Contractors who clean sludge from settling tanks, culverts and ponds want to stop draining them and sending people in. They need a tracked underwater dredging robot, driven from the bank over a tether, that loosens settled sludge and sends it ashore. We build equipment for such contractors and expect to sell 60 a year. Crews hose the machine down, lift it with a site hoist and repair it themselves, so worn pieces must come off with hand tools.

The water is fresh, with sand, stones and rope in it. If the 24 V supply or the operator's signal fails, the robot must stop and hold on its ramp.

We have a fabrication and machine shop with hydraulic and electrical assembly. We buy from foundries, moulders, heat treaters, coaters, spring makers and the usual component distributors.

| Need | Target or limit |
|---|---|
| Cleaning head | 800 mm wide; carries 30 kg of sludge |
| Access opening, tether off | 1,900 long, 1,000 wide, 900 mm high |
| Mass in air | 400 kg; site hoist lifts 500 kg |
| Slurry | 25 m of head; passes 38 mm stones |
| Discharge connection | G3 |
| Travel | 12 m/min; climbs a 20° ramp |
| Head movement | 25 mm below the tracks; clears the foot of the 20° ramp |
| Depth and reach | 5 m of water, IP68; 50 m tether |
| Recovery | 9 kN pull on a rope |
| Existing oil station | 16 MPa, 30 kW |
| Existing electric supply | 24 V, 180 W at most |
| Wash water | 20 bar, G1/2 |
| Build cost, without shore equipment | €45,000 |

## Design

## What sludge, ramp and tether ask

I expect about 450 kg in air and 365 kg under water. Two tracks 180 mm wide on an 864 mm wheelbase then press on the floor with 365 × 9.81 / (2 × 864 × 180) = 0.0115 MPa. With a grip of 0.8 they slip at 2.9 kN on the level, the drag that the discharge hose's support is drawn for. Driving down the ramp in air can put 455 × 9.81 × (0.8 × cos 20° + sin 20°) = 4.9 kN on it, so its strength must be checked for that. Recovery by rope asks more, 9 kN, and gets its own path into the frame.

## Where the big choices fall

| Choice | Taken | Rejected, and why |
|---|---|---|
| Loosening | Auger, 250 N m and 200 rpm: 5.2 kW, or at most 2.5 kW while the pump runs | Jets alone: 35 L/min at 20 bar carries 1.2 kW |
| Slurry pump | On the head | Ashore: at 3 m/s, 50 m of 76 mm hose loses about 6 m, most of what suction can give |
| Hull | Floods | Sealed: it displaces about 148 L, 567 mm behind the idlers. That takes up to 820 N m from the 1,050 N m that hold the tail down, and 5 m of water puts 14 kN on the hatch |
| Auger drive | Motor above, chain at the side | Motor on the auger's axis: 150 mm of motor plus hoses outside the end plate makes the robot about 1,040 mm wide |

The flooded hull fills through its floor and vents through slots at the top. Inside it only the valve box stays dry. Its 4 mm cover sees an estimated 70 MPa at 5 m.

## Getting stones through, or keeping them out

Left and right flights, 190 mm across, feed two paddles at the middle. The flights run 25 mm inside the rolled hood. Behind the paddles a grille with nine 39 mm openings decides what reaches the pump. The impeller's vanes are 42 mm high, so a round stone that passes the grille also passes them.

At 2,200 rpm the 190 mm impeller's rim runs at 21.9 m/s. Half of u²/g gives about 24 m of head, a little under the target, so the pump runs at 2,250 rpm, for 25.5 m. At full slurry flow that asks 68 N m of a motor rated at 65, so a test must show that it reaches 25 m at a smaller flow, which asks less torque. A replaceable wear plate faces the vanes. A silicon carbide face seal, an oil chamber and a lip seal stand between slurry and bearing.

The chain pulls 300 / 0.053 = 5.7 kN, 54 mm outside the drive bearing. The 40 mm shaft sees 49 MPa of bending there.

## Four drives from one oil station

| Drive | Needed | Available |
|---|---|---|
| Each sprocket | 455 × 9.81 × sin 20° × 0.126 / 2 = 96 N m; about 130 with rolling losses | 12 cm³ × 37 at 16 MPa: 1,130 N m in theory, 450 rated, 900 peak |
| Head lift | About 640 N m with 30 kg of sludge | Two cylinders would pull 15.7 kN at 16 MPa; held to 5 MPa, they pull 4.9 kN on at least 210 mm: 1,030 N m before losses, 810 rated |
| Auger | Set by jams | 160 cm³ at 14 MPa: 357 N m in theory, 250 rated, 300 peak |
| Impeller | About 65 N m; 68 at 2,250 rpm and full slurry flow | 32 cm³ at 16 MPa: 81 N m in theory, 65 rated, 73 peak; the tether's loss leaves 66 to 68 of that peak |

The cost aim favours bought planetary hub motors, which bring their own bearings, seals and brakes. A 15 mm bracket with two gussets carries each. A double pilot check valve holds the head. The lift's relief valve is flanged on the manifold over the lift's two ports, under the valve box, which has no height left for it.

## Tracks that reverse in mud

Reversing at 450 N m puts 2 × 450 / 0.126 = 7.1 kN on an idler. The recoil spring is fitted 42 mm short at 178 N/mm, so its 7.5 kN holds. Full recoil, 25 mm further, takes 11.9 kN; beyond that the tension rod meets the beam's end flange. The spring stays captive on its rod, so the whole unit slides out without a press.

Rollers and idlers turn on 6204 bearings in greased hubs behind cassette seals.

## Rope, hoses and wires

The rope loops round a 48.3 × 4 tube welded through both hull bearers. At 9 kN over a 296 mm span it sees 117 MPa.

Five DN19 oil hoses reach the rear wall: supply and return for the valves, the same for the pump, and one drain. The pump's hoses slide through an opening in the front slope as the head moves. The slurry hose is 980 mm long, for ends that stand 838 to 959 mm apart.

Four proportional valves sit in the dry box. The brakes take their oil from the hose side of the counterbalance valves. When 24 V fails the spools centre, that side vents to tank and the brakes close.

## What each process asks of the shape

Sixty a year and €45,000 don't pay for injection moulds or blanking tools. Most pieces are therefore laser-cut from 304, some of them folded or rolled, and only three kinds of piece are cast.

| Pieces | Material | Process and its demand |
|---|---|---|
| Beams, hull, hood, arms, lugs | 304 | Laser-cut, folded or rolled, welded; pivot bores reamed afterwards |
| Rails, pipes, auger tube, tow bar | 304 | Sawn; vent holes where welding closes a tube |
| Pins, axles, auger shafts, riser | 304 | Turned |
| Sprockets, grille | 450 HB wear steel | Laser-cut and drilled; grille rolled |
| Rollers, pump wear plate | 42CrMo4 | Turned; wear plate hardened |
| Idlers | Ductile iron | Sand cast with 2° draft, turned |
| Pump casing | Cast iron | Sand cast round one core, milled from both sides |
| Bearing housing | Cast iron | Turned from continuous-cast bar |
| Impeller | 420 | Investment cast, hardened, bore ground |
| Pump shaft | 420 | Turned, hardened, ground |
| Recoil springs | Spring steel | Coiled, ends ground |
| Pivot bushes | Phosphor bronze | Turned |
| Manifold, valve box | Aluminium | Block milled and drilled; box laser-cut and folded |
| Gaskets | NBR, foam | Laser-cut |
| Junction board | FR4 | Etched |

Tracks, motors, cylinders, valves, bearings, seals, chain, lamps and fittings are bought.

## Assembly, and repair at the tank

The frame and hull are welded first. Recoil units, rollers, motors and tracks follow, then the tested valve box. The grille and auger enter by the hood's mouth, and the pump bolts on top. Two pivot pins and two cylinder pins join the finished head to the robot. In service the grille comes off with four screws once the auger is out, and the wear plate is held by three set screws.

## Against the brief

| Target | Verdict |
|---|---|
| 800 mm head | Met: 802 over its end plates; the clear mouth is 780 |
| 30 kg of sludge | Met by the lift's torque |
| Access opening | Met: about 1,715 × 885 × 770 with the head fully up, over the wash hose at the rear |
| 400 kg | Missed: about 455 kg; within the 500 kg hoist by 45 kg, which sludge in the head and mud on the tracks could use up, so it must be weighed as it comes out. Will that do, or must we work out lighter plate, which leaves less weight to hold the tail down? |
| 25 m of head | To be tested; estimated at 24 m at 2,200 rpm, 25.5 at 2,250, where the motor can't bear the full slurry flow; what flow 65 N m bears must be worked out first |
| 38 mm stones | Met by the 39 mm grille; clogging to be tested. Rope stays open: nothing in the model cuts it or keeps it off the auger, which needs a cutter or guard |
| G3 and G1/2 | Met |
| 12 m/min | Met: 15 at 19 rpm |
| 20° ramp | Torque met; grip in sludge to be tested |
| Head movement | Met: 37 mm below the tracks; fully up it clears a 21° ramp |
| 5 m, IP68 | To be tested |
| 50 m tether | Pressure loss of 0.5 to 0.8 MPa each way to be tested |
| 9 kN recovery | Met: 117 MPa in the tow bar, where 304 yields at about 210 |
| Oil station | Pressure met. Pump and auger want 78 + 35 = 113 L/min and the station gives about 95, so they can't both run at full speed. While the pump runs, the shore control holds auger, tracks and lift together to the other 17 L/min: at most 97 rpm, or 2.5 kW, at the auger |
| 24 V, 180 W | To be tested, with no margin: four 1.5 A coils and two 18 W lamps draw 7.5 A |
| Wash water, 20 bar | Met: the pipes see 11 MPa of the same 210, and the valves are PN40 |
| Stop and hold | To be tested, and with it how far the head sinks by leakage through the lift's relief valve. The brakes' holding torque is still to be specified. On a lost signal or lost 24 V the shore control must cut both the 24 V and the slurry pump's oil; the model doesn't show that yet |
| Worn pieces off with hand tools | Partly met: screws hold grille, wear plate, impeller and sprockets; auger, rollers and idlers come out whole. The hood's lip, which scrapes the floor, is part of the weldment and needs a screwed-on wear edge |
| €45,000 at 60 a year | Not costed; folded plate, few castings and bought drives serve it, but it must be priced before release |

Three trade-offs remain. Above about 470 N m in reverse an idler recoils. At 16 MPa the cylinders could tip the robot over its idlers if the head is caught: in air at about 2,500 N m, and in sludge, where 880 N m hold the tail down instead of 1,370, at about 2,500 × 880 / 1,370 = 1,600. The lift's relief valve therefore holds them to 5 MPa: at most 15.7 × 5 / 16 × 242 = 1,190 N m, even where a caught head would need more. Nose down on the ramp less weight holds the tail down, so the valve's setting must be recalculated for that. No axis reports its position, so the operator works by feel.

The model that follows doesn't have lighter plate. I'll hold its release for your answer on the mass.

design.py (build123d, millimetres) builds the pieces and their assembly, and ends with product, the parts list, where each made piece names the folder of its shop programs. Its other words: bodies: what moves as one, the first standing still; joins: how the copies of a body hold; joints: a tree, each at 0 in the pose drawn; stops: copies that meet at the end of a range; loops: pins that close a linkage; couples: gears, screws, belts and cables; rolls: how it runs on the floor; springs: their two ends; cables: drawn only; order: each copy with the way it comes from, and how far; show: about six seconds of the product at work; along: threaded on before the wire is fixed; digs: goes into the ground; yearly: how many are made in a year; spec: the ratings, loads, sizes and flows of such a product; drives: what moves each axis; tools: tool points with their payload. Part 1 of 5:

FILE: design.py
"""Tracked underwater dredging robot with an 800 mm auger head. X forward, Z up, origin on the ground under the sprockets."""

import math
from itertools import pairwise

from build123d import *


SIDES = (-1, 1)  # near, far
X, Y, Z = Vector(1, 0, 0), Vector(0, 1, 0), Vector(0, 0, 1)

# Threads: major diameter, pitch, tap drill. G threads are ISO 228.
M3, M5, M6, M8, M10, M12 = (3, 0.5, 2.5), (5, 0.8, 4.2), (6, 1, 5), (8, 1.25, 6.8), (10, 1.5, 8.5), (12, 1.75, 10.2)
M14, M20, M10F, M20F, M22F, M36F = (14, 2, 12), (20, 2.5, 17.5), (10, 1, 9), (20, 1.5, 18.5), (22, 1.5, 20.5), (36, 2, 34)
G14, G38, G12, G34, G3 = (13.157, 1.337, 11.8), (16.662, 1.337, 15.5), (20.955, 1.814, 19), (26.441, 1.814, 24.5), (87.884, 2.309, 85.5)
CLEAR = {3: 3.2, 5: 5.5, 6: 6.6, 8: 9, 10: 11, 12: 13, 20: 21}
PORT_FACES, PORT_FACE_DEPTH = {G14: 25, G38: 28, G12: 34}, 1  # spot faces of ISO 1179-1 ports
PORT_SEALS = {G14: (20.57, 13.74, 2.03), G38: (23.8, 17.28, 2.03), G12: (28.58, 21.54, 2.49)}  # bonded seals: outside, bore, thickness
DRILL_POINT = 118
EDGE_BREAK = 0.3  # on cut edges that a hand meets, where the piece isn't tumbled
SLIP, SEAT_TIGHT, PIN_SLIP = 0.02, 0.01, 0.06  # off a shaft that slides in; on a bearing's seat; off a pin in its reamed lugs
PIN_HEAD, PIN_SHORT = 8, 0.3  # a pin is so much shorter than its lugs stand apart, so that its bolt clamps them

# Rubber track, 180 x 72 x 35 links
TRACK_Y, TRACK_W, TRACK_PITCH, TRACK_LINKS = 335, 180, 72, 35
TRACK_IN_R, TRACK_OUT_R, TREAD_H = 112, 134, 18
AXLE_Z = TRACK_OUT_R + TREAD_H
WHEELBASE = 864
TRACK_HOLE = (44, 28)
HORN_Y, HORN_W, HORN_H = 22.5, 15, 20

# Sprocket and planetary hub motor
SPROCKET_TEETH, SPROCKET_T = 11, 20
PITCH_R = SPROCKET_TEETH * TRACK_PITCH / (2 * math.pi)
SPROCKET_ROOT_R, SPROCKET_TIP_R, TOOTH_ROOT_W, TOOTH_TIP_W = TRACK_IN_R - 0.1, 131, 36, 14
DRUM_D, DRUM_OUT = 126, 72
HUB_FLANGE_D, HUB_FLANGE_T, HUB_PCD, HUB_SCREWS = 174, 16, 152, 8
CASE_SEAT, CASE_FLANGE_T, CASE_SPIGOT_D, CASE_END = 48, 14, 125, 128  # from the sprocket's middle inward
CASE_PORT_Y, CASE_PORT_STEP, CASE_DRAIN, CASE_WAY_D, BRAKE_WAY_D = -18, 44, (0, 32), 8, 4  # two work ways with the brake's between them, and the case drain on top
CASE_PORTS = [(s * CASE_PORT_STEP / 2, CASE_PORT_Y) for s in SIDES]
BRAKE_VALVE, BRAKE_VALVE_GRIP = (88, 42, 36), 29  # the counterbalance valve is flanged on the motor's end
BRAKE_VALVE_SCREWS = [(x, CASE_PORT_Y + y) for x in (-36, 36) for y in (-14, 14)]

# Track beam
BEAM_X0, BEAM_X1, BEAM_Z0, BEAM_Z1, BEAM_W, BEAM_T, BEAM_R = 160, 930, 63, 228, 140, 5, 6
BEAM_INSIDE = BEAM_W - 2 * BEAM_T
NOSE, NOSE_TOP = (56, 43), (16, 20)
WINDOW_AT, WINDOW = (485, 174), (84, 40)
IDLER_SLOT_X, IDLER_SLOT_W = 728, 70
END_FLANGE_T, END_FLANGE_LIP = 10, 4
HORN_ARCH = (80, 17)  # in end flange and tie, 20 over the track's guide horns
BRACKET_T, BRACKET_R, BRACKET_ROOT = 15, 95, 156
WEB_T, WEB_Z, WEB_TOE_X, WEB_KNEE, WEB_TIP = 10, 60, 80, (125, -12), 6  # two gussets brace each bracket and run on across the end flange: 53 MPa at its root at full recoil
BULKHEAD_X, BULKHEAD_T, BULKHEAD_Z0, BULKHEAD_HOLE = 166, 15, 113, 56
GUIDE_X, GUIDE_L, GUIDE_H, GUIDE_T = 812, 224, 20, 10
GUIDE_PLAY, FORK_PLAY = 1, 1.5  # over and beside the fork, each way: room for the pull of the welds
TIE_X, TIE_H, TIE_T = 686, 45, 8  # holds the walls' spacing

# Rollers and idler: two 6204 bearings behind cassette seals, in a hub that is packed full of grease
WHEEL_BEARING, WHEEL_SEAL = (20, 47, 14), (30, 52, 10)  # bore, outside, width
WHEEL_SEAT_D, WHEEL_SEAT_DEPTH, WHEEL_BORE = 46.98, 26, 36
AXLE_D, AXLE_SHOULDER_D, AXLE_THREAD = 19.98, 25, 23
SPACER_D, SPACER_BORE, SPACER_L = WHEEL_SEAL[0], 20.06, 14  # carries the seal, and is set on the axle with retaining compound
SHIM_D, SHIM_T = 32, 1  # none to three at each end of a roller, as the welded beam asks
ROLLER_SPAN = BEAM_INSIDE - 2 * SHIM_T
ROLLER_X0, ROLLER_STEP, ROLLERS, ROLLER_D = 253, 188, 3, 90
ROLLER_XS = [ROLLER_X0 + k * ROLLER_STEP for k in range(ROLLERS)]
ROLLER_Z = AXLE_Z - TRACK_IN_R + ROLLER_D / 2
ROLLER_WAIST_D, ROLLER_WAIST_L, ROLLER_BEVEL = 42, 64, 11  # clears the track's guide horns, and the recoil spring by 4.5
IDLER_RIM_W, IDLER_RIM_IN_D, IDLER_WEB_T, IDLER_HUB_D = 26, 190, 14, 72

# Recoil unit: a grease tensioner between the idler's fork and a spring of 178 N/mm
# The spring is preloaded to 7.5 kN in a press and stays captive on its rod, so the unit goes into the beam and comes out of it whole.
# That holds the idler when the track reverses at 450 N m. Full recoil slackens the track by 50, too little for it to ride over the teeth.
FORK_T, FORK_H, FORK_REACH, FORK_NOSE, YOKE_T, YOKE_D = 12, 40, 178, 26, 20, 76
AXLE_SEAT_D, AXLE_SEAT_DEPTH = 20, 4  # the idler's axle bears in a seat in each arm, open to the front; the screws only keep it there
FORK_INSIDE = BEAM_INSIDE - 2 * (FORK_PLAY + FORK_T)
IDLER_AXLE_L = FORK_INSIDE + 2 * AXLE_SEAT_DEPTH
YOKE_X = WHEELBASE - FORK_REACH
RECOIL = 25
SPRING_D, SPRING_WIRE, SPRING_COILS, SPRING_FITTED, SPRING_FREE = 83, 16, 12.5, 283, 325
SEAT_D, SEAT_T, PILOT_D = SPRING_D, 8, SPRING_D - 2 * SPRING_WIRE - 1
SEAT_SPIGOT_D, SEAT_SOCKET_D, SEAT_LEAD = BULKHEAD_HOLE - 0.5, 44, 3  # the rear seat centres the unit in the bulkhead; a socket reaches the stop nut in it
SEAT_CUP = 35  # the stop nut's seat is sunk into the spring, to leave the rod its travel
SPRING_X = BULKHEAD_X + BULKHEAD_T + SEAT_T
SEAT_X = SPRING_X + SPRING_FITTED
TENSIONER_X, TENSIONER_D, TENSIONER_L, RAM_D, RAM_STUD = SEAT_X + SEAT_T, 48, 150, 30, 44
ROD_D, ROD_IN = 20, 25
ROD_L = TENSIONER_X + ROD_IN - BEAM_X0 - RECOIL  # its end meets the end flange at full recoil

# Cross members, hull bearers and the head's pivot
CROSS_XS, CROSS_Z, CROSS_SIDE, CROSS_WALL, CROSS_R = (270, 700), 175, 80, 4, 8
CROSS_L, CROSS_TOP, VENT_D = 2 * TRACK_Y - BEAM_W, CROSS_Z + CROSS_SIDE / 2, 6
BEARER_X, BEARER_L, BEARER_Y, BEARER_W, BEARER_T = 310, 900, 150, 60, 4  # they carry the floor from end wall to end wall
BEARER_HOLE_D, BEARER_HOLE_STEP, BEARER_HOLES = 48.6, 130, 7
BEARER_Z = 267
TOW_D, TOW_WALL, TOW_L = 48.3, 4, 2 * BEARER_Y + 12  # the tow bar is welded through the bearers' last holes, open to flood and drain: 120 MPa at 9 kN, twice the robot's weight
TOW_X = BEARER_X - BEARER_HOLE_STEP * (BEARER_HOLES - 1) / 2
PIVOT = (CROSS_XS[1], BEARER_Z)  # its pins go in through the bearers' front holes
PIVOT_D, PIVOT_LUG_T, PIVOT_LUG_R = 20, 10, 26
BOSS_D, BOSS_L, BUSH_SEAT_D = 44, 30, 25

# Hull: upright walls, then a hipped top. It floods through its floor and lets its air out at the top, so that it gives no lift behind the centre of mass.
HULL_X, HULL_L, HULL_W, HULL_Z0, HULL_T = 297, 936, 714, 319, 3
HULL_REAR, HULL_FRONT, FLOOR_Z = HULL_X - HULL_L / 2, HULL_X + HULL_L / 2, HULL_Z0 + HULL_T
EAVE_Z, RIM_Z, HIP_ANGLE = 460, 561, 48
HIP_SIN, HIP_COS = math.sin(math.radians(HIP_ANGLE)), math.cos(math.radians(HIP_ANGLE))
HIP_SLOPE = (RIM_Z - EAVE_Z) / HIP_SIN
HIP_INSET = HIP_SLOPE * HIP_COS
HULL_CHAMFER = (20, 40)
RIM, RIM_T, HATCH, HATCH_CORNER = (762, 540), 6, (668, 446), 70
LID, LID_R, LID_T = (752, 530), 20, 3
FLOOR_OPENING, FLOOR_OPENING_X = (250, 150, 25), 75  # long, wide, corner; for the travel hoses
HIP_OPENING, HIP_OPENING_AT = (124, 52, 25), (48, 145)  # for the pump's hoses: up the slope and across
SCUPPER_D, SCUPPERS, AIR_SLOT, AIR_SLOT_STEP, AIR_SLOTS = 25, (850, 420), (60, 8), 120, 6
ANODE_X, ANODE_D, ANODE_T = 590, 110, 24  # under the floor; it spares the plated steel and the aluminium
GASKET_T, GASKET_SHEET = 2, 2.5  # as squeezed, and as cut
DOUBLER, DOUBLER_T = (90, 130), 6  # behind the cylinder brackets
LID_TOP = RIM_Z + RIM_T + LID_T
LID_SCREW_STEP, LID_SCREW_X, LID_SCREW_Y = 78, 354, 243
LUG_AT, LUG_ANGLE = (341, 240), 35
LUG_W, LUG_H, LUG_FOOT, LUG_T, LUG_EYE_D, LUG_EYE_Z, LUG_SCREW = 72, 56, 48, 8, 25, 34, (20, 30)
RAIL_D, RAIL_WALL, RAIL_Z, RAIL_TOP_Z, RAIL_FRONT_X = 26.9, 2, 456, 545, 715
ELBOW_OD, ELBOW_END, ELBOW_STOP = 34, 36, 24  # 3/4 inch socket-weld elbow
RAIL_Y, RAIL_REAR_X = (HULL_W + ELBOW_OD) / 2, HULL_REAR - ELBOW_OD / 2
RAIL_SIDE_L, RAIL_CROSS_L, RAIL_POST_L = (span - 2 * ELBOW_STOP for span in (RAIL_FRONT_X - RAIL_REAR_X, 2 * RAIL_Y, RAIL_TOP_Z - RAIL_Z))

# Lamps
LAMP_Y, LAMP_UP_HIP, LAMP_STAND, LAMP_TRUNNION = 272, 38, 70, 86
LAMP_YOKE_T, LAMP_YOKE_W = 4, 24

# Wash water: 1/2 inch pipe in DIN 3015-3 twin clamps of the same stainless steel. Twelve jets pass 35 L/min, with 20 bar ashore.
PIPE_D, PIPE_WALL = 21.3, 2
CLAMP_L, CLAMP_W, CLAMP_HALF, CLAMP_PLATE, CLAMP_COVER, CLAMP_BORES = 67, 30, 18.5, 5, 3, 36
CLAMP_RISE = CLAMP_PLATE + CLAMP_HALF
WASH_Y, WASH_Z, WASH_X0, WASH_L = HULL_W / 2 + CLAMP_RISE, 388, -3, 700
WASH_CLAMP_XS, NOZZLE_XS = (76, 580), (35, 364, 639)
NOZZLE_STEM_D, NOZZLE_BODY, NOZZLE_TIP = 8, (15, 28), (11, 16)
NOZZLE_BORE, JET_D, JET_L = 5, 1.5, 4
SOCKET_D, SOCKET_L, SOCKET_LAP, PLUG_T = 28, 32, 8, 4
NIPPLE_HEX, NIPPLE_THREAD, TEE_END, TEE_LEAN = 8, 12, 27, 28
VALVE_L, VALVE_LEVER = 55, 64
VALVE_X = WASH_X0 + SOCKET_LAP - SOCKET_L - NIPPLE_HEX - VALVE_L / 2
TEE_X = VALVE_X - VALVE_L / 2 - NIPPLE_HEX - TEE_END

# Head. Its own frame lies on the auger's axis: u forward, w up.
AUGER_AT, HEAD_TILT, HEAD_W = (1225, 191), 7.5, 800
HOOD_R, HOOD_T, HOOD_TOP_U, HOOD_LIP_U = 124, 4, 56, 91  # it is rolled about the auger's axis
END_PLATE_T, END_PLATE_HOLE, MOTOR_PLATE_T, MOTOR_PLATE_HOLE = 10, 92, 12, 46
HOOD_W = HEAD_W - 2 * END_PLATE_T
LIP_BAR_W, LIP_BAR_T, LIP_BAR_BACK = 45, 8, 12  # stiffens the lip against stones
# The grille is a rolled wear plate, screwed in over the hood's window. What passes it passes the pump; a stone struck at 300 N m puts 170 MPa in a web
GRILLE_MESH, GRILLE_WEB, GRILLE_ROWS, GRILLE_COLUMNS, GRILLE_ANGLE = 39, 8, 3, 3, 172
GRILLE_R, GRILLE_T, GRILLE_W, GRILLE_ARC, GRILLE_SCREWS, GRILLE_WINDOW = HOOD_R - HOOD_T, 8, 236, 92, (102, 28), (144, 76)  # screws and window: across, and round in degrees
TOWER_W, TOWER_U, TOWER_FOOT_U = 305, 32, 80  # its front edge runs clear of the chain guard's gasket
ARM_Y, ARM_T, ARM_R, ARM_KNEE = 190, 10, 30, (-209, 22)
DECK_W, DECK_T, DECK_REAR_U = 110, 8, -351
STAY_T, STAY_AT_ARM, STAY_AT_LUG = 6, 110, 30
THROAT_W, THROAT_T, THROAT_U, THROAT_KNEE_W, THROAT_ANGLE = 160, 4, -283, 20, 220
BAR_U, BAR_Y0, BAR_L, BAR_CLAMP_Y, BAR_JETS, BAR_JET_STEP = 70, -381, 700, 280, 6, 100
PAD, PAD_T = (64, 36), 15
BAR_W = HOOD_R + PAD_T + CLAMP_RISE

# Auger
AUGER_TUBE_D, AUGER_TUBE_WALL, AUGER_TUBE_L = 60, 5, 652
FLIGHT_D, FLIGHT_PITCH, FLIGHT_T, FLIGHT_HALVES, FLIGHT_START = 190, 130, 6, 4, 66  # 25 clear of the hood all round
PADDLE, PADDLE_T = (70, 90), 12  # they pass 12 off the grille
AUGER_SHAFT_D, AUGER_SHAFT_IN, AUGER_BUSH_L, AUGER_BUSH_COLLAR, AUGER_BOLT_Y = 29.98, 276, 52, 5, 292  # the idle end
# The drive shaft is welded into the tube. The chain pulls 54 outside its bearing: at 300 N m, 49 MPa of bending in the journal and 27 in the weld
DRIVE_SHAFT_D, DRIVE_SPIGOT_L, DRIVE_COLLAR, DRIVE_FILLET, WELD_BEVEL = 39.98, 40, 6, 6, 3
AUGER_HEX, HEX_PLAY = 31.75, 0.1  # 1 1/4 inch, in the chain wheel: 50 MPa of torsion at 300 N m
IDLE_SHAFT_END, DRIVE_SHAFT_END = 406, 445
# Flange bearing units: bore, bolts apart, bolt hole, flange's side and thickness, housing's diameter and height, ring's diameter and end, set screw
IDLE_UNIT = (30, 83, 12, 108, 13, 88, 31, 39.7, 40.2, M6)  # UCF206
DRIVE_UNIT = (40, 102, 16, 130, 15, 108, 36, 52.8, 51.2, M8)  # UCF208
BEARING_STUD_L, STUD_WASHER_T = 50, 2.5  # its studs are screwed in flush and seal-welded, for the chain guard's gasket lies over them
CHAIN_PITCH, CHAIN_TEETH, CHAIN_SPAN, CHAIN_ANGLE, CHAIN_Y = 25.4, 13, 8.5, 101, 423  # 16B-1 chain: 5.7 kN at 300 N m, 27 MPa in its joints; it breaks at 60
CHAIN_CENTRES = CHAIN_SPAN * CHAIN_PITCH
CHAIN_WHEEL_T, CHAIN_WHEEL_L = 16.2, 30
SPLINE = (25.35, 21.5, 6.25)  # SAE 6B, on the auger's motor: outside, root, width
KEY, MOTOR_KEY = (25, 8, 7, 4, 3.3), (28, 6.35, 6.35, 3.6, 3)  # of the impeller and the pump's motor: length, width, height, depth in shaft and hub
SAE_PILOT, SAE_BOLTS, SAE_FLANGE_T = 82.55, 106.4, 14  # SAE J744 A two-bolt flange, on both motors
ORBIT_L, ORBIT_PORT, ORBIT_HOSE_ANGLE = 150, 20, 50
SLIDE, SLIDE_T, SLIDE_NOTCH, SLIDE_BOLTS = (156, 140), 12, (44, 80), (60, 58)  # the motor's slide; sizes count along the chain, then across
SLACKEN, TAKE_UP = 2, 10  # its travel: the chain may grow by 2.6%
GUARD_R, GUARD_T, GUARD_H, GUARD_COVER_T, GUARD_POST_D, GUARD_POST_WALL, GUARD_POSTS = 69, 3, 43, 2, 14, 3.5, (72, 142)  # it is packed with grease
GUARD_L, GUARD_FOAM = CHAIN_CENTRES + TAKE_UP, 3

# Lift cylinders, 32 bore, 20 rod
CYL_Y, CYL_TOP, CYL_FOOT = 305, (871, 440), (-93, 138)
CYL_CLOSED, CYL_STROKE, CYL_BORE, CYL_ROD, CYL_TUBE, CYL_NECK, CYL_PORTS = 237, 85, 32, 20, 42, 20, (62, 190)
CYL_PIN_D, CYL_EYE_D, CYL_EYE_W, EAR_T, EAR_R = 16, 32, 20, 8, 18
EAR_Z0, EAR_UP_HIP, EAR_ANGLES = 368, 17, (104, 139)
LIFT_RANGE = (-11, 9)  # the lip goes from 37 under the tracks to 180 over them, where it clears a ramp of 21 degrees

# Slurry pump. Heights count from the casing's foot.
PUMP_U, PUMP_W = -217, DECK_W + GASKET_T
# The scroll opens steadily the way the impeller turns: it stands 41 off the vanes at the tongue, 46 at the rear and 56 at the outlet's channel
SCROLL, TONGUE_R = ((-3, 138), (5, 146)), 6  # centre and radius of its near and far half
VOLUTE_WALL, VOLUTE_FLOOR, VOLUTE_ROOF, CAST_DRAFT = 10, 30, 88, 2
OUTLET_AT, OUTLET_BOSS_D, OUTLET_TOP = (101, -100), 110, 137
SLURRY_BORE, OUTLET_SEAT_D, OUTLET_SEAT_DEPTH = 76, 90, 26
LEAD_IN_D, LEAD_IN_L, OUTLET_RELIEF = 93, 2.6, 13.5  # 30 degrees, for the O-rings; the riser's ring passes the set screws' holes in a relief
RISER_SEAL_Z, RISER_LOCK_Z, RISER_LOCK_D, RISER_LOCK_W, RISER_LOCK_ANGLES = -20, -9, 85, 8.4, (75, 195, 315)  # O-ring and set screws
FOOT_D, FOOT_PCD, FOOT_ANGLES = 250, 228, (60, 120, 180, 240, 300)
LINER_D, LINER_FLANGE, INLET_D = 200, (208, 6), 116
LINER_LOCK_Z, LINER_LOCK_DEPTH, LINER_LOCK_ANGLES = 13, 6, (30, 150, 270)  # three set screws hold the wear plate up and key it
PAD_D, PAD_TOP, SPIGOT_D, HOUSING_PCD, HOUSING_SCREWS = 164, 108, 90, 146, 6
CAST_EAR_ANGLES, CAST_EAR_D, CAST_EAR_H = (-25, 40, 110, 180), 26, 20  # they hold the casting on the mill
EYE_AT, EYE_BOSS_D, EYE_TOP = (100, 222), 26, 115  # radius and angle
HOUSING_FLANGE_T, HOUSING_WAIST, HOUSING_NECK, HOUSING_TOP_D, HOUSING_LIP, HOUSING_H = 10, (104, 34), 113, 132, 21, 71
# From the slurry upward: back vanes, a silicon carbide face seal, an oil chamber, a lip seal, the bearing. Heights count from the housing's flange
FACE_SEAL, FACE_SEAT, FACE_SEAT_Z, SEAL_RECESS_D = (30, 47), (45, 7), -3, 60  # shaft and bellows; outside and width of the seat
OIL_ROOM_D, OIL_ROOM_Z, OIL_PLUG_Z, OIL_PLUG_L = 56, 7, 15.5, 8
SEAL, SEAL_Z = (35, 62, 7), 19
PUMP_BEARING, PUMP_BEARING_Z = (35, 72, 27), 29  # 3207
O_RING, O_RING_Z, O_RING_GROOVE, O_RING_ROOT = (85, 3), -10, 4, 85.2  # squeezed 20%
MOTOR_O_RING, MOTOR_O_RING_BEVEL = (82, 2), 2.8  # in the bevel round the motor's pilot
SHAFT_TOP, SHAFT_COLLAR_D, SHAFT_STEP, SHAFT_SHOULDER, SHAFT_END, SHAFT_NOSE_D = 62, 42, 12, -22, -60, 24
MOTOR_SHAFT, MOTOR_H, MOTOR_PORTS = (22.22, 41), 112, ((-17, -13), (17, 13))  # SAE J744 22-1 shaft
IMPELLER_D, IMPELLER_VANES, VANE_H, VANE_T, VANE_START_R, VANE_WRAP = 190, 3, 42, 9, 46, 100
SHROUD_T, IMPELLER_HUB_D, IMPELLER_HUB_L, TIP_GAP = 8, 42, 40, 1  # shims behind the hub bring the gap back as the vanes wear
BACK_VANES, BACK_VANE_T, BACK_VANE_R = 6, 8, 36  # they throw sand away from the seal
NOSE_WASHER = (38, 4)

# Discharge, 3 inch
DISCHARGE_W, BEND_END, BEND_D = 468, 74, 100
G3_L, G3_RELIEF = 24, (84.5, 6)
RISER_BAND, RISER_D, RISER_BEAD = (107, 66), 98, (103, 8)  # the band has a bead at each end: diameter between them, and their width
RISER_L = DISCHARGE_W - BEND_END - PUMP_W - OUTLET_TOP
SLEEVE_D, SLEEVE_BLANK_D, SLEEVE_L, SLEEVE_FLATS, HOSE_END_L, HOSE_D = 94, 98, 62, 12, 78, 86
SUPPORT_X, SUPPORT_W, SUPPORT_TOP, SUPPORT_T, OUTLET_Z = -147, 140, 705, 8, 643  # x is its front face
SUPPORT_FOOT = EAVE_Z + (SUPPORT_X - HULL_REAR) * HIP_SIN / HIP_COS
SUPPORT_TOE_X, SUPPORT_TOE_T = -41, 4  # its foot lies on the lid, under two of the lid's screws
GUSSET_T, GUSSET_TOP, GUSSET_FEET = 6, 600, (8, 126)  # its feet count up the rear slope
COLLAR = (102, 12)

# Valve manifold with four ISO 4401-03 stations
MANIFOLD_X, MANIFOLD, PLINTH = 380, (112, 230, 118), (72, 200)
STATION_YS, STATION_FACES = (-75, -25, 25, 75), (-1, 1, 1, -1)  # near track, lift, auger, far track
NG6_PORTS = {"P": (1.25, -10.4), "T": (1.25, 10.4), "A": (-7.55, 0), "B": (9.95, 0)}  # seen from above, clockwise: T, B, P, A
NG6_SCREWS, NG6_PIN = ((-20.25, -15.5), (20.25, -16.25), (20.25, 16.25), (-20.25, 15.5)), (12.75, -16.25)
WORK_PORT_ZS = (67, 27)  # 40 apart and 39 under the box's base, so that a 22 spanner turns on each nut with the box shut
OIL_WAY_D, OIL_WAY_Z, GALLERIES, GALLERY_Z = 7.5, 47, {"P": 25, "T": -25}, 51  # the lower ports' ways slant up to OIL_WAY_Z; the galleries run between the rows
LEAN_WAY_D, LEAN_ANGLE, LEAN_SPOT = 6.5, 20, 3  # the P and T ways lean to their galleries; each starts on a spot face, of the port's 7.5 and square to the way
MANIFOLD_FEET = [(x, y) for x in (-44, 44) for y in (-50, 50)]
SANDWICH_H, VALVE_H = 40, 42
# The lift's relief valve is flanged on the manifold's front, over the lift's two work ports. Its places count across and up from the middle between them
LIFT_PORTS, LIFT_RELIEF, LIFT_RELIEF_GRIP, LIFT_RELIEF_Z = (2, 3), (48, 80, 36), 29, sum(WORK_PORT_ZS) / 2
LIFT_RELIEF_PORTS, LIFT_RELIEF_SCREWS = [(0, z - LIFT_RELIEF_Z) for z in WORK_PORT_ZS], [(-16, 0), (16, 0)]

# Valve box: the only dry room, for 5 m of water. It holds the valves and the board, and no hose. Places count from the middle of the valve face
BOX_X, BOX, BOX_T, BOX_FLANGE, BOX_FLANGE_T, BASE_T = -57, (346, 216, 120), 4, 24, 8, 10  # its room, wall, flange and base
BOX_SCREW_X, BOX_SCREW_Y = (side / 2 + 14 for side in BOX[:2])
BOX_SCREWS = [(BOX_X + k * BOX_SCREW_X / 2, s * BOX_SCREW_Y) for s in SIDES for k in range(-2, 3)] + [(BOX_X + e * BOX_SCREW_X, s * BOX_SCREW_Y / 3) for e in SIDES for s in SIDES]
BASE_SCREWS, PLINTH_H = [(s * 46.5, k * 50) for s in SIDES for k in range(-2, 3)], GASKET_T + BASE_T
GLAND_SPOTS, RELIEF_SPOT, PROBE_SPOT = [(-210, -90), (-170, -90), (-170, 90)], (-210, 90), (-200, 58)  # tether and lamps
BOARD_X, BOARD, BOARD_T, STANDOFF_H = -164, (124, 76), 1.6, 8
BOARD_HOLES = [(x, y) for x in (-57, 57) for y in (-33, 33)]
TETHER_TERMINAL, PROBE_TERMINAL, TERMINAL_H = (-42, 0), (-56, 0), 9
VALVE_TERMINALS, LAMP_TERMINALS = [(44, y) for y in (-25.5, -8.5, 8.5, 25.5)], [(24, s * 31) for s in SIDES]

# Hose fittings: bore, hose, spanner size, ferrule diameter and length
DN10, DN12, DN19 = (10, 17, 22, 21, 28), (12, 20, 26, 24, 32), (18, 27, 32, 32, 38)
STUD_L, TAIL_NUT = 12, 26
FITTING_PLAY = 0.6

TRANSMITTER_AT, TRANSMITTER_TURN = (374, 10), 12


def at(point, z=Z, x=None):
    """The place whose origin is point and whose axes are z and x."""
    return Location(Plane(origin=point, x_dir=x, z_dir=z))


def flank(y, t, x=0, z=0):
    """Stands a plate of thickness t, drawn in side view, with its middle at y."""
    return at((x, y + t / 2, z), -Y, X)


def polar(r, angle, centre=(0, 0)):
    return (centre[0] + r * math.cos(math.radians(angle)), centre[1] + r * math.sin(math.radians(angle)))


def on_rear_hip(up):
    return (HULL_REAR + up * HIP_COS, EAVE_Z + up * HIP_SIN)


def on_hip(up, y):
    """A place on the hull's front slope, up from the eave; z points out, x along Y."""
    return at((HULL_FRONT - up * HIP_COS, y, EAVE_Z + up * HIP_SIN), (HIP_SIN, 0, HIP_COS), Y)


HEAD = Location((AUGER_AT[0], 0, AUGER_AT[1]), (0, -HEAD_TILT, 0))
PIVOT_U, _, PIVOT_W = (HEAD.inverse() * Pos(PIVOT[0], 0, PIVOT[1])).position
DECK_FRONT_U = -math.sqrt(HOOD_R**2 - (DECK_W - DECK_T) ** 2)

LUG_PLACES = [Location((sx * LUG_AT[0], sy * LUG_AT[1], 0), 90 + sy * (90 - sx * LUG_ANGLE)) for sx in SIDES for sy in SIDES]
LUG_SCREWS = [tuple((place * Pos(s * LUG_SCREW[0], LUG_SCREW[1])).position)[:2] for place in LUG_PLACES for s in SIDES]
LID_SCREWS = [(k * LID_SCREW_STEP, s * LID_SCREW_Y) for s in SIDES for k in range(-3, 4)] + [(s * LID_SCREW_X, k * LID_SCREW_STEP) for s in SIDES for k in range(-2, 3)]
LID_HOLES = LID_SCREWS + LUG_SCREWS
TOE_SCREWS = [(x, y) for x, y in LID_SCREWS if x == -LID_SCREW_X and abs(y - OUTLET_AT[1]) < SUPPORT_W / 2]

# What passes through the hull's walls; z points out
SUPPLY_UNIONS = [at((HULL_REAR, y, 410), -X, Y) for y in (-265, -195)]
PUMP_UNIONS = [at((HULL_REAR, y, 410), -X, Y) for y in (220, 295)]
COLLECTOR = at((HULL_REAR, 30, 410), -X, Y)
AUGER_UNIONS = [at((HULL_FRONT, y, 424), X, Y) for y in (20, 70)]
LIFT_TEES = [at((HULL_FRONT, -110, 388), X, Y), on_hip(50, -70)]
LAMP_GLANDS = [at((HULL_FRONT, s * 232, 425), X, Y) for s in SIDES]
CONNECTOR = at((HULL_REAR, -120, 410), -X, Y)
OPENINGS = [(at((FLOOR_OPENING_X, 0, HULL_Z0), -Z, X), FLOOR_OPENING), (on_hip(*HIP_OPENING_AT), HIP_OPENING)]


# ---- Features that many pieces share

BASE = (Align.CENTER, Align.CENTER, Align.MIN)
CUT = Mode.SUBTRACT


def round_bar(d, z0, z1, mode=Mode.ADD):
    with Locations((0, 0, z0)):
        Cylinder(d / 2, z1 - z0, align=BASE, mode=mode)


def circles(d, spots):
    with Locations(*spots):
        Circle(d / 2, mode=CUT)


def half_section(*corners):
    """Half the section of a round piece: corners are (diameter, z) or (diameter, z, chamfer)."""
    points, outline = [Vector(c[0] / 2, c[1]) for c in corners], []
    for k, (corner, p) in enumerate(zip(corners, points)):
        neighbours = (points[k - 1], points[(k + 1) % len(points)])
        outline += [p + (q - p).normalized() * corner[2] for q in neighbours] if len(corner) > 2 else [p]
    with BuildSketch(Plane.XZ) as section:
        with BuildLine():
            Polyline(*outline, close=True)
        make_face()
    return section.sketch


def folded(plane, t, r, *corners):
    """The section of a folded sheet whose outer face runs anticlockwise through corners."""
    outer = [Vector(c) for c in corners]
    normals = [(b - a).normalized().rotate(Axis.Z, 90) for a, b in pairwise(outer)]
    inner = [p + (m + n) * (t / (1 + m.dot(n))) for p, m, n in zip(outer, [normals[0], *normals], [*normals, normals[-1]])]
    with BuildSketch(plane) as section:
        with BuildLine():
            FilletPolyline(*outer, radius=r + t)
            FilletPolyline(*inner, radius=r)
            Line(outer[0], inner[0])
            Line(outer[-1], inner[-1])
        make_face()
    return section.sketch


def outline(*corners, mode=Mode.ADD):
    """A polygon through corners, whichever way they run."""
    turn = sum(a[0] * b[1] - b[0] * a[1] for a, b in pairwise([*corners, corners[0]]))
    Polygon(*(corners if turn > 0 else corners[::-1]), align=None, mode=mode)


def ear(centre, r, *corners):
    """A plate with a round end about centre; its corners run anticlockwise from that end."""
    def touch(p, way):
        dx, dy = p[0] - centre[0], p[1] - centre[1]
        return polar(r, math.degrees(math.atan2(dy, dx) + way * math.acos(r / math.hypot(dx, dy))), centre)

    start, end = touch(corners[0], -1), touch(corners[-1], 1)
    with BuildSketch() as plate:
        with BuildLine():
            Polyline(start, *corners, end)
            TangentArc(end, start, tangent=Vector(end) - Vector(corners[-1]))
        make_face()
    return plate.sketch


def hexagon(across, z0, z1, sides=6):
    """A nut's body with its corners turned off."""
    corners = across / math.cos(math.pi / sides) + 0.1
    edge = (corners - across) / 2 * 0.58
    with BuildPart() as nut:
        with BuildSketch(Plane.XY.offset(z0)):
            RegularPolygon(across / 2, sides, major_radius=False)
        extrude(amount=z1 - z0)
        revolve(half_section((0, z0), (across - 0.1, z0), (corners, z0 + edge), (corners, z1 - edge), (across - 0.1, z1), (0, z1)), Axis.Z, mode=Mode.INTERSECT)
    return nut.part


def hole(start, along, d, depth, **more):
    """A drilled hole; depth is that of the full diameter."""
    return {"at": Vector(start), "along": Vector(along).normalized(), "d": d, "depth": depth, **more}


def tapped(start, along, thread, depth):
    d, pitch, drill = thread
    return hole(start, along, drill, math.ceil(depth + 1.6 * pitch), tap=d, pitch=pitch, tap_depth=depth)


def tapped_through(start, along, thread, t):
    return tapped(start, along, thread, math.ceil(t + 2 * thread[1]))


def drill_point(d):
    return d / 2 / math.tan(math.radians(DRILL_POINT / 2))


def drill(holes):
    for h in holes:
        point = drill_point(h["d"])
        wide, deep, lead = h.get("tap", h.get("ream", h["d"])), h.get("tap_depth", h["depth"]), h.get("lead", 0)
        mouth = [(h["countersink"] + 2 * lead, -lead), (wide, (h["countersink"] - wide) / 2)] if "countersink" in h else [(wide, -lead)]
        floor = [(wide, deep), (h["d"], deep)] if deep < h["depth"] else []
        cutter = half_section((0, -lead), *mouth, *floor, (h["d"] if floor else wide, h["depth"]), (0, h["depth"] + point))
        add(at(h["at"], h["along"]) * Solid.revolve(cutter.face(), 360, Axis.Z), mode=CUT)


def keyway(key, shaft_d, z):
    """The seat of a parallel key on a shaft along Z, facing +X."""
    with BuildSketch(Plane((shaft_d / 2 - key[3], 0, z), x_dir=Z, z_dir=X)) as seat:
        SlotOverall(key[0], key[1])
    return seat.sketch


def hub_keyway(key, bore, z0, z1):
    with Locations((0, 0, z0)):
        Box(bore / 2 + key[4], key[1], z1 - z0, align=(Align.MIN, Align.CENTER, Align.MIN), mode=CUT)


def tube(d, wall, length, holes=()):
    with BuildPart() as pipe:
        with BuildSketch():
            Circle(d / 2)
            Circle(d / 2 - wall, mode=CUT)
        extrude(amount=length)
        drill(holes)
    return pipe.part


def ring(d, bore, length, edge=0):
    more = (edge,) if edge else ()
    with BuildPart() as part:
        revolve(half_section((bore, 0, *more), (d, 0, *more), (d, length, *more), (bore, length, *more)), Axis.Z)
    return part.part


def quarter_bend(d, bore, r, z):
    """A quarter of a torus that leaves the Z axis at z and turns toward +X."""
    with BuildPart() as bend:
        with BuildSketch(Plane.XY.offset(z)):
            Circle(d / 2)
            Circle(bore / 2, mode=CUT)
        revolve(axis=Axis((r, 0, z), Y), revolution_arc=90)
    return bend.part


# ---- Undercarriage

def make_left_beam_half():
    """The beam is too deep to fold in one: two angles are welded along its top."""
    half = BEAM_W / 2
    with BuildPart() as beam:
        extrude(folded(Plane.YZ.offset(BEAM_X0), BEAM_T, BEAM_R, (half, BEAM_Z0), (half, BEAM_Z1), (0, BEAM_Z1)), BEAM_X1 - BEAM_X0, dir=X)
        with BuildSketch(Plane.XZ):
            outline((BEAM_X1 - NOSE[0], BEAM_Z0), (BEAM_X1, BEAM_Z0), (BEAM_X1, BEAM_Z0 + NOSE[1]))
            outline((BEAM_X1 - NOSE_TOP[0], BEAM_Z1), (BEAM_X1 - NOSE_TOP[0], BEAM_Z1 - BEAM_R - BEAM_T - 1), (BEAM_X1, BEAM_Z1 - NOSE_TOP[1]), (BEAM_X1, BEAM_Z1))
            with Locations(WINDOW_AT):
                RectangleRounded(*WINDOW, 6)
            with Locations(*[(x, ROLLER_Z) for x in ROLLER_XS]):
                Circle(CLEAR[10] / 2)
        extrude(amount=BEAM_W, both=True, mode=CUT)
        with BuildSketch(Plane.XY.offset(BEAM_Z1)):
            with Locations((BEAM_X1, 0)):
                RectangleRounded(2 * (BEAM_X1 - IDLER_SLOT_X), IDLER_SLOT_W, 12)
        extrude(amount=-BEAM_T, mode=CUT)
    return beam.part


def make_right_beam_half():
    with BuildPart() as beam:
        mirror(make_left_beam_half(), Plane.XZ)
    return beam.part


def horn_arch(y):
    with Locations((0, y)):
        RectangleRounded(HORN_ARCH[0], 2 * HORN_ARCH[1], 8, mode=CUT)


def make_end_flange():
    with BuildPart() as flange:
        with BuildSketch():
            RectangleRounded(BEAM_W + 2 * END_FLANGE_LIP, BEAM_Z1 - BEAM_Z0 + 2 * END_FLANGE_LIP, 8)
            horn_arch((BEAM_Z0 - BEAM_Z1) / 2)
        extrude(amount=END_FLANGE_T)
    return flange.part


BRACKET_HOLES = [hole((*polar(HUB_PCD / 2, k * 360 / HUB_SCREWS), BRACKET_T), -Z, CLEAR[10], BRACKET_T + 1) for k in range(HUB_SCREWS)]


def make_drive_bracket():
    reach, middle = BEAM_X0 - END_FLANGE_T, (BEAM_Z0 + BEAM_Z1) / 2 - AXLE_Z
    with BuildPart() as bracket:
        with BuildSketch():
            add(ear((0, 0), BRACKET_R, (reach, middle - BRACKET_ROOT / 2), (reach, middle + BRACKET_ROOT / 2)))
            Circle(CASE_SPIGOT_D / 2 + 0.2, mode=CUT)
        extrude(amount=BRACKET_T)
        drill(BRACKET_HOLES)
    return bracket.part


def make_bracket_gusset():
    """Seen from above, with y outboard from the track's middle."""
    root, end = BEAM_X0 - END_FLANGE_T, BEAM_W / 2 - BEAM_T
    with BuildPart() as gusset:
        with BuildSketch() as plate:
            outline((WEB_TOE_X, -CASE_SEAT), (root, -CASE_SEAT), (root, end), (root - 2 * WEB_TIP, end), WEB_KNEE, (WEB_TOE_X, WEB_TIP - CASE_SEAT))
            fillet(plate.vertices().sort_by_distance((*WEB_KNEE, 0))[0], 15)
            chamfer(plate.vertices().sort_by_distance((root, -CASE_SEAT, 0))[0], 7)  # clears the bracket's weld
        extrude(amount=WEB_T)
    return gusset.part


def make_beam_bulkhead():
    with BuildPart() as bulkhead:
        with BuildSketch() as plate:
            with Locations((0, BULKHEAD_Z0)):
                Rectangle(BEAM_INSIDE - 0.4, BEAM_Z1 - BEAM_T - BULKHEAD_Z0, align=(Align.CENTER, Align.MIN))
            chamfer(plate.vertices().group_by(Axis.Y)[-1], BEAM_R + 2)
            circles(BULKHEAD_HOLE, [(0, AXLE_Z)])
        extrude(amount=BULKHEAD_T)
    return bulkhead.part


def make_beam_tie():
    with BuildPart() as tie:
        with BuildSketch():
            Rectangle(BEAM_INSIDE, TIE_H, align=(Align.CENTER, Align.MIN))
            horn_arch(0)
        extrude(amount=TIE_T)
    return tie.part


def make_fork_guide():
    with BuildPart() as guide:
        with BuildSketch() as bar:
            Rectangle(GUIDE_L, GUIDE_H)
            chamfer(bar.vertices(), 2)
        extrude(amount=GUIDE_T)
    return guide.part


CROSS_HOLES = [hole((0, -CROSS_SIDE / 2, CROSS_L / 2), Y, VENT_D, CROSS_WALL + 1)]


def make_cross_member():
    with BuildPart() as member:
        with BuildSketch():
            RectangleRounded(CROSS_SIDE, CROSS_SIDE, CROSS_R)
            RectangleRounded(CROSS_SIDE - 2 * CROSS_WALL, CROSS_SIDE - 2 * CROSS_WALL, CROSS_R - CROSS_WALL, mode=CUT)
        extrude(amount=CROSS_L)
        drill(CROSS_HOLES)
    return member.part


def make_hull_bearer():
    high = HULL_Z0 - CROSS_TOP
    with BuildPart() as bearer:
        extrude(folded(Plane.YZ, BEARER_T, 1.5 * BEARER_T, (-BEARER_W, 0), (0, 0), (0, high), (-BEARER_W, high)), BEARER_L / 2, both=True)
        with BuildSketch(Plane.XZ), Locations((0, BEARER_Z - CROSS_TOP)), GridLocations(BEARER_HOLE_STEP, 0, BEARER_HOLES, 1):
            Circle(BEARER_HOLE_D / 2)
        extrude(amount=BEARER_T, both=True, mode=CUT)
    return bearer.part


def make_tow_bar():
    return tube(TOW_D, TOW_WALL, TOW_L)


PIVOT_LUG_HOLES = [hole((0, 0, PIVOT_LUG_T), -Z, PIVOT_D - 0.5, PIVOT_LUG_T + 2, ream=PIVOT_D)]


def make_pivot_lug():
    half, foot = CROSS_SIDE / 2 - 2, CROSS_TOP - PIVOT[1]
    with BuildPart() as lug:
        with BuildSketch():
            add(ear((0, 0), PIVOT_LUG_R, (-half, foot), (half, foot)))
        extrude(amount=PIVOT_LUG_T)
        drill(PIVOT_LUG_HOLES)
    return lug.part


SPROCKET_HOLES = [hole((*polar(HUB_PCD / 2, k * 360 / HUB_SCREWS), SPROCKET_T), -Z, CLEAR[10], SPROCKET_T + 1) for k in range(HUB_SCREWS)]


def make_sprocket():
    foot = math.sqrt(SPROCKET_ROOT_R**2 - (TOOTH_ROOT_W / 2) ** 2) - 1
    with BuildSketch() as tooth:
        outline((foot, -TOOTH_ROOT_W / 2), (SPROCKET_TIP_R, -TOOTH_TIP_W / 2), (SPROCKET_TIP_R, TOOTH_TIP_W / 2), (foot, TOOTH_ROOT_W / 2))
        fillet(tooth.vertices().group_by(Axis.X)[-1], 6)
    with BuildPart() as sprocket:
        with BuildSketch():
            Circle(SPROCKET_ROOT_R)
            with PolarLocations(0, SPROCKET_TEETH, start_angle=180):
                add(tooth.sketch)
            Circle(DRUM_D / 2 + 0.2, mode=CUT)
        extrude(amount=SPROCKET_T)
        drill(SPROCKET_HOLES)
    return sprocket.part


def wheel_half(inside):
    """Half the length of a wheel's hub that runs between cheeks so far apart."""
    return inside / 2 - SPACER_L - WHEEL_BEARING[2] + WHEEL_SEAT_DEPTH


def wheel_bore(half):
    _, seal_d, seal_w = WHEEL_SEAL
    end = [(seal_d, half, 1), (seal_d, half - seal_w), (WHEEL_SEAT_D, half - seal_w, 0.5), (WHEEL_SEAT_D, half - WHEEL_SEAT_DEPTH), (WHEEL_BORE, half - WHEEL_SEAT_DEPTH)]
    return end + [(d, -z, *edge) for d, z, *edge in end[::-1]]


def make_roller():
    half, waist = wheel_half(ROLLER_SPAN), ROLLER_WAIST_L / 2
    with BuildPart() as roller:
        revolve(half_section((ROLLER_D, -half, 2), (ROLLER_D, -waist, ROLLER_BEVEL), (ROLLER_WAIST_D, -waist), (ROLLER_WAIST_D, waist), (ROLLER_D, waist, ROLLER_BEVEL), (ROLLER_D, half, 2), *wheel_bore(half)), Axis.Z)
    return roller.part


def idler_side(s, stock=0):
    """One side of the idler's section from the hub's end to the tread; hub and rim have casting draft."""
    half, web, rim = wheel_half(FORK_INSIDE), IDLER_WEB_T / 2, IDLER_RIM_W / 2
    slope = math.tan(math.radians(CAST_DRAFT))
    return [(IDLER_HUB_D - 2 * slope * (half + stock - web), s * (half + stock)), (IDLER_HUB_D, s * web, 5), (IDLER_RIM_IN_D - 2 * (rim - web), s * web), (IDLER_RIM_IN_D + 2 * stock, s * (rim + stock))]


def make_idler():
    rim = IDLER_RIM_W / 2
    with BuildPart() as idler:
        revolve(half_section(*idler_side(-1), (2 * TRACK_IN_R, -rim, 2), (2 * TRACK_IN_R, rim, 2), *idler_side(1)[::-1], *wheel_bore(wheel_half(FORK_INSIDE))), Axis.Z)
    return idler.part


def axle_holes(length):
    return [tapped((0, 0, s * length / 2), Z * -s, M10, AXLE_THREAD) for s in SIDES]


def axle(length, inside):
    end, seat = length / 2, inside / 2 - SPACER_L - WHEEL_BEARING[2]
    with BuildPart() as part:
        revolve(half_section((0, -end), (AXLE_D, -end, 0.8), (AXLE_D, -seat), (AXLE_SHOULDER_D, -seat), (AXLE_SHOULDER_D, seat), (AXLE_D, seat), (AXLE_D, end, 0.8), (0, end)), Axis.Z)
        drill(axle_holes(length))
    return part.part


def make_roller_axle():
    return axle(ROLLER_SPAN, ROLLER_SPAN)


def make_idler_axle():
    return axle(IDLER_AXLE_L, FORK_INSIDE)


def make_wheel_spacer():
    with BuildPart() as spacer:
        revolve(half_section((SPACER_BORE, 0, 0.5), (SPACER_D, 0, 0.8), (SPACER_D, SPACER_L, 0.8), (SPACER_BORE, SPACER_L, 0.5)), Axis.Z)
    return spacer.part


def make_roller_shim():
    return ring(SHIM_D, CLEAR[10], SHIM_T)


FORK_ARM_HOLES = [hole((0, 0, FORK_T), -Z, CLEAR[10], FORK_T + 1, countersink=22.4)]


def make_fork_arm():
    with BuildPart() as arm:
        with BuildSketch() as bar:
            with Locations((-FORK_REACH, 0)):
                Rectangle(FORK_REACH + FORK_NOSE, FORK_H, align=(Align.MIN, Align.CENTER))
            chamfer(bar.vertices(), 3)
        extrude(amount=FORK_T)
        with BuildSketch():
            Circle(AXLE_SEAT_D / 2)
            Rectangle(FORK_NOSE, AXLE_SEAT_D, align=(Align.MIN, Align.CENTER))
        extrude(amount=AXLE_SEAT_DEPTH, mode=CUT)
        drill(FORK_ARM_HOLES)
    return arm.part


def make_fork_yoke():
    with BuildPart() as yoke:
        with BuildSketch():
            Rectangle(FORK_INSIDE, FORK_H - 6)
            Circle(YOKE_D / 2)
            Circle(CLEAR[ROD_D] / 2, mode=CUT)
        extrude(amount=YOKE_T)
    return yoke.part


def make_spring_seat():
    return ring(SEAT_D, CLEAR[ROD_D], SEAT_T)

def make_spring_pilot():
    """Keeps the front end of the spring in the middle of its seat."""
    return ring(PILOT_D, CLEAR[ROD_D], SEAT_T)


def make_spigot_seat():
    """The spring's rear seat: spigot, flange and cupped pilot in one."""
    bore, back, nose = CLEAR[ROD_D], -BULKHEAD_T, SEAT_CUP + 2 * SEAT_T
    with BuildPart() as seat:
        revolve(half_section((bore, SEAT_CUP), (SEAT_SOCKET_D, SEAT_CUP), (SEAT_SOCKET_D, back, 0.5), (SEAT_SPIGOT_D, back, SEAT_LEAD), (SEAT_SPIGOT_D, 0), (SEAT_D, 0, 0.5), (SEAT_D, SEAT_T, 0.5),
                             (PILOT_D, SEAT_T), (PILOT_D, nose, 1), (bore, nose, 0.5)), Axis.Z)
    return seat.part


def make_recoil_spring():
    return tube(SPRING_D, SPRING_WIRE, SPRING_FITTED)


# ---- Hull

HIP_BEND = 2 * HULL_T * math.tan(math.radians(45 - HIP_ANGLE / 2))  # from the eave to each end of its bend
HULL_PROFILE = [(HULL_REAR + HIP_INSET, RIM_Z), (HULL_REAR, EAVE_Z), (HULL_REAR, HULL_Z0 + HULL_CHAMFER[1]), (HULL_REAR + HULL_CHAMFER[0], HULL_Z0), (HULL_FRONT, HULL_Z0), (HULL_FRONT, EAVE_Z), (HULL_FRONT - HIP_INSET, RIM_Z)]


def mitres(eave, outward, half):
    """What is cut from both ends of a slope so that it meets its neighbours; half is its half length at the eave."""
    along, start = Z.cross(outward), half - HIP_BEND * HIP_COS
    with BuildPart() as waste:
        with BuildSketch(Plane(eave, x_dir=along, z_dir=outward * HIP_SIN + Z * HIP_COS)):
            for s in SIDES:
                outline((s * start, HIP_BEND), (s * (half + 9), HIP_BEND), (s * (half + 9), HIP_SLOPE + 1), (s * (half - (HIP_SLOPE + 1) * HIP_COS), HIP_SLOPE + 1))
        extrude(amount=2 * HULL_T, both=True)
        with Locations(*[at(Vector(eave) + along * s * (start + 10) - Z * HIP_BEND, Z, along) for s in SIDES]):
            Box(20, 6 * HULL_T, 4 * HULL_T, align=BASE)
    return waste.part


def make_hull_pan():
    tuck = HULL_T * HIP_SIN * (1 + HIP_COS**2)  # the end slopes lie just inside the side slopes
    ports = [(M22F[0], AUGER_UNIONS + LIFT_TEES + [CONNECTOR]), (M36F[0], PUMP_UNIONS + SUPPLY_UNIONS + [COLLECTOR]), (M20F[0], LAMP_GLANDS)]
    with BuildPart() as pan:
        extrude(folded(Plane.XZ, HULL_T, HULL_T, *HULL_PROFILE), HULL_W / 2 - HULL_T, both=True)
        for s in SIDES:
            add(mitres((HULL_X + s * HULL_L / 2, 0, EAVE_Z), X * s, HULL_W / 2 - tuck), mode=CUT)
        for d, places in ports:
            with Locations(*places):
                Cylinder((d + FITTING_PLAY) / 2, 3 * HULL_T, mode=CUT)
        for place, size in OPENINGS:
            with BuildSketch(Plane(place)):
                RectangleRounded(*size)
            extrude(amount=2 * HULL_T, both=True, mode=CUT)
        with BuildSketch(Plane.XY.offset(HULL_Z0)):
            with Locations(*[(MANIFOLD_X + x, y) for x, y in MANIFOLD_FEET]):
                Circle(CLEAR[8] / 2)
            with Locations((ANODE_X, 0)):
                Circle(CLEAR[10] / 2)
            with Locations((HULL_X, 0)), GridLocations(*SCUPPERS, 2, 2):
                Circle(SCUPPER_D / 2)
        extrude(amount=HULL_T, mode=CUT)
    return pan.part


def hull_side():
    half = HULL_W / 2
    with BuildPart() as side:
        extrude(folded(Plane.YZ.offset(HULL_REAR), HULL_T, HULL_T, (half, HULL_Z0), (half, EAVE_Z), (half - HIP_INSET, RIM_Z)), HULL_L, dir=X)
        add(mitres((HULL_X, half, EAVE_Z), Y, HULL_L / 2), mode=CUT)
        with BuildSketch(Plane.XZ):
            outline(HULL_PROFILE[2], (HULL_REAR, HULL_Z0), HULL_PROFILE[3])
        extrude(amount=HULL_W, both=True, mode=CUT)
    return side.part


def make_far_hull_side():
    top = Plane((HULL_X, HULL_W / 2 - HIP_INSET, RIM_Z), x_dir=X, z_dir=Y * HIP_SIN + Z * HIP_COS)
    with BuildPart() as side:
        add(hull_side())
        with BuildSketch(top), Locations((0, 2 * AIR_SLOT[1])), GridLocations(AIR_SLOT_STEP, 0, AIR_SLOTS, 1):
            SlotOverall(*AIR_SLOT)
        extrude(amount=2 * HULL_T, both=True, mode=CUT)
    return side.part


def make_near_hull_side():
    with BuildPart() as side:
        mirror(hull_side(), Plane.XZ)
    return side.part


def hatch():
    with BuildSketch() as opening:
        Rectangle(*HATCH)
        chamfer(opening.vertices(), HATCH_CORNER)
        fillet(opening.vertices(), 20)
    return opening.sketch


def make_deck_rim():
    """A dome nut is welded under each hole; it keeps sand off the screw's thread."""
    with BuildPart() as rim:
        with BuildSketch():
            RectangleRounded(*RIM, 5)
            add(hatch(), mode=CUT)
            circles(CLEAR[8], LID_HOLES)
        extrude(amount=RIM_T)
    return rim.part


def make_lid():
    with BuildPart() as lid:
        with BuildSketch():
            RectangleRounded(*LID, LID_R)
            circles(CLEAR[8], LID_HOLES)
        extrude(amount=LID_T)
    return lid.part


def make_bracket_doubler():
    with BuildPart() as doubler:
        with BuildSketch():
            RectangleRounded(*DOUBLER, 6)
        extrude(amount=DOUBLER_T)
    return doubler.part


LUG_HOLES = [hole((0, 0, LUG_EYE_Z), Y, LUG_EYE_D, LUG_T + 1)] + [hole((s * LUG_SCREW[0], LUG_SCREW[1], LUG_T), -Z, CLEAR[8], LUG_T + 1) for s in SIDES]


def make_lifting_lug():
    with BuildPart() as lug:
        extrude(folded(Plane.YZ, LUG_T, 1.5 * LUG_T, (0, LUG_H), (0, 0), (LUG_FOOT, 0)), LUG_W / 2, both=True)
        chamfer(lug.edges().filter_by(Axis.Y).group_by(Axis.Z)[-1], 12)
        fillet(lug.edges().filter_by(Axis.Z).group_by(Axis.Y)[-1], 5)
        drill(LUG_HOLES)
    return lug.part


def make_hose_support():
    with BuildPart() as support:
        with BuildSketch() as plate:
            with Locations((0, SUPPORT_FOOT - OUTLET_Z)):
                Rectangle(SUPPORT_W, SUPPORT_TOP - SUPPORT_FOOT, align=(Align.CENTER, Align.MIN))
            fillet(plate.vertices().group_by(Axis.Y)[-1], 12)
            Circle((G3[0] + FITTING_PLAY) / 2, mode=CUT)
        extrude(amount=SUPPORT_T)
    return support.part


def make_support_foot():
    with BuildPart() as foot:
        with BuildSketch() as plate:
            with Locations((SUPPORT_X - HULL_X, OUTLET_AT[1])):
                Rectangle(SUPPORT_TOE_X - SUPPORT_X, SUPPORT_W, align=(Align.MIN, Align.CENTER))
            fillet(plate.vertices().group_by(Axis.X)[-1], 5)
            circles(CLEAR[8], TOE_SCREWS)
        extrude(amount=SUPPORT_TOE_T)
    return foot.part


def make_support_gusset():
    """Leads the drag of the shore hose into the folds at both ends of the rear slope."""
    low, high = (on_rear_hip(up) for up in GUSSET_FEET)
    with BuildPart() as gusset:
        with BuildSketch():
            outline(low, high, (high[0] - 4 * HIP_SIN, high[1] + 4 * HIP_COS), (SUPPORT_X, GUSSET_TOP), (SUPPORT_X - SUPPORT_T, GUSSET_TOP), (low[0] - 4 * HIP_SIN, low[1] + 4 * HIP_COS))
        extrude(amount=GUSSET_T)
    return gusset.part


def make_side_rail():
    return tube(RAIL_D, RAIL_WALL, RAIL_SIDE_L)


CROSS_RAIL_HOLES = [hole((0, -RAIL_D / 2, RAIL_CROSS_L / 2), Y, VENT_D, RAIL_WALL + 2)]


def make_cross_rail():
    return tube(RAIL_D, RAIL_WALL, RAIL_CROSS_L, CROSS_RAIL_HOLES)


def make_rail_post():
    return tube(RAIL_D, RAIL_WALL, RAIL_POST_L)


EAR_HOLES = [hole((0, 0, EAR_T), -Z, CYL_PIN_D - 0.5, EAR_T + 2, ream=CYL_PIN_D)]


def make_cylinder_bracket():
    wall, eave = HULL_FRONT - CYL_TOP[0], EAVE_Z - CYL_TOP[1]
    top = (wall - EAR_UP_HIP * HIP_COS, eave + EAR_UP_HIP * HIP_SIN)
    with BuildPart() as bracket:
        with BuildSketch():
            add(ear((0, 0), EAR_R, (top[0] + 3 * HIP_SIN, top[1] + 3 * HIP_COS), top, (wall, eave), (wall, EAR_Z0 - CYL_TOP[1])))
        extrude(amount=EAR_T)
        drill(EAR_HOLES)
    return bracket.part


def make_lamp_yoke():
    half, high = LAMP_TRUNNION / 2 + LAMP_YOKE_T, LAMP_STAND + LAMP_YOKE_W / 2
    with BuildPart() as yoke:
        extrude(folded(Plane.XZ, LAMP_YOKE_T, LAMP_YOKE_T + 1, (-half, high), (-half, 0), (half, 0), (half, high)), LAMP_YOKE_W / 2, both=True)
        fillet(yoke.edges().filter_by(Axis.X).group_by(Axis.Z)[-1], LAMP_YOKE_W / 2 - 1)
        with Locations(at((0, 0, LAMP_STAND), X)):
            Cylinder(CLEAR[8] / 2, 3 * half, mode=CUT)
    return yoke.part


# ---- Wash water

WASH_HOLES = [hole((0, -PIPE_D / 2, x - WASH_X0), Y, NOZZLE_STEM_D + 0.2, PIPE_WALL + 2) for x in NOZZLE_XS]
BAR_HOLES = [hole((0, PIPE_D / 2, (k - (BAR_JETS - 1) / 2) * BAR_JET_STEP - BAR_Y0), -Y, JET_D, PIPE_WALL + 1) for k in range(BAR_JETS)]


def make_wash_pipe():
    return tube(PIPE_D, PIPE_WALL, WASH_L, WASH_HOLES)


def make_spray_bar():
    return tube(PIPE_D, PIPE_WALL, BAR_L, BAR_HOLES)


NOZZLE_STEM_L = 3


def make_nozzle():
    end = NOZZLE_BODY[1] + NOZZLE_TIP[1]
    throat = [(JET_D, end), (JET_D, end - JET_L + drill_point(NOZZLE_BORE - JET_D)), (NOZZLE_BORE, end - JET_L)]
    with BuildPart() as nozzle:
        revolve(half_section((NOZZLE_BORE, -NOZZLE_STEM_L), (NOZZLE_STEM_D, -NOZZLE_STEM_L, 0.4), (NOZZLE_STEM_D, 0), (NOZZLE_BODY[0], 0), (*NOZZLE_BODY, 1), (NOZZLE_TIP[0], NOZZLE_BODY[1]), (NOZZLE_TIP[0], end, 1.5), *throat), Axis.Z)
    return nozzle.part


SOCKET_HOLES = [tapped((0, 0, SOCKET_L), -Z, G12, STUD_L + 3)]


def make_pipe_socket():
    with BuildPart() as socket:
        revolve(half_section((PIPE_D + 0.2, 0, 0.5), (SOCKET_D, 0, 0.8), (SOCKET_D, SOCKET_L, 0.8), (G12[2], SOCKET_L), (G12[2], SOCKET_LAP), (PIPE_D + 0.2, SOCKET_LAP)), Axis.Z)
        round_bar(G12[0], SOCKET_L - SOCKET_HOLES[0]["tap_depth"], SOCKET_L, CUT)
    return socket.part
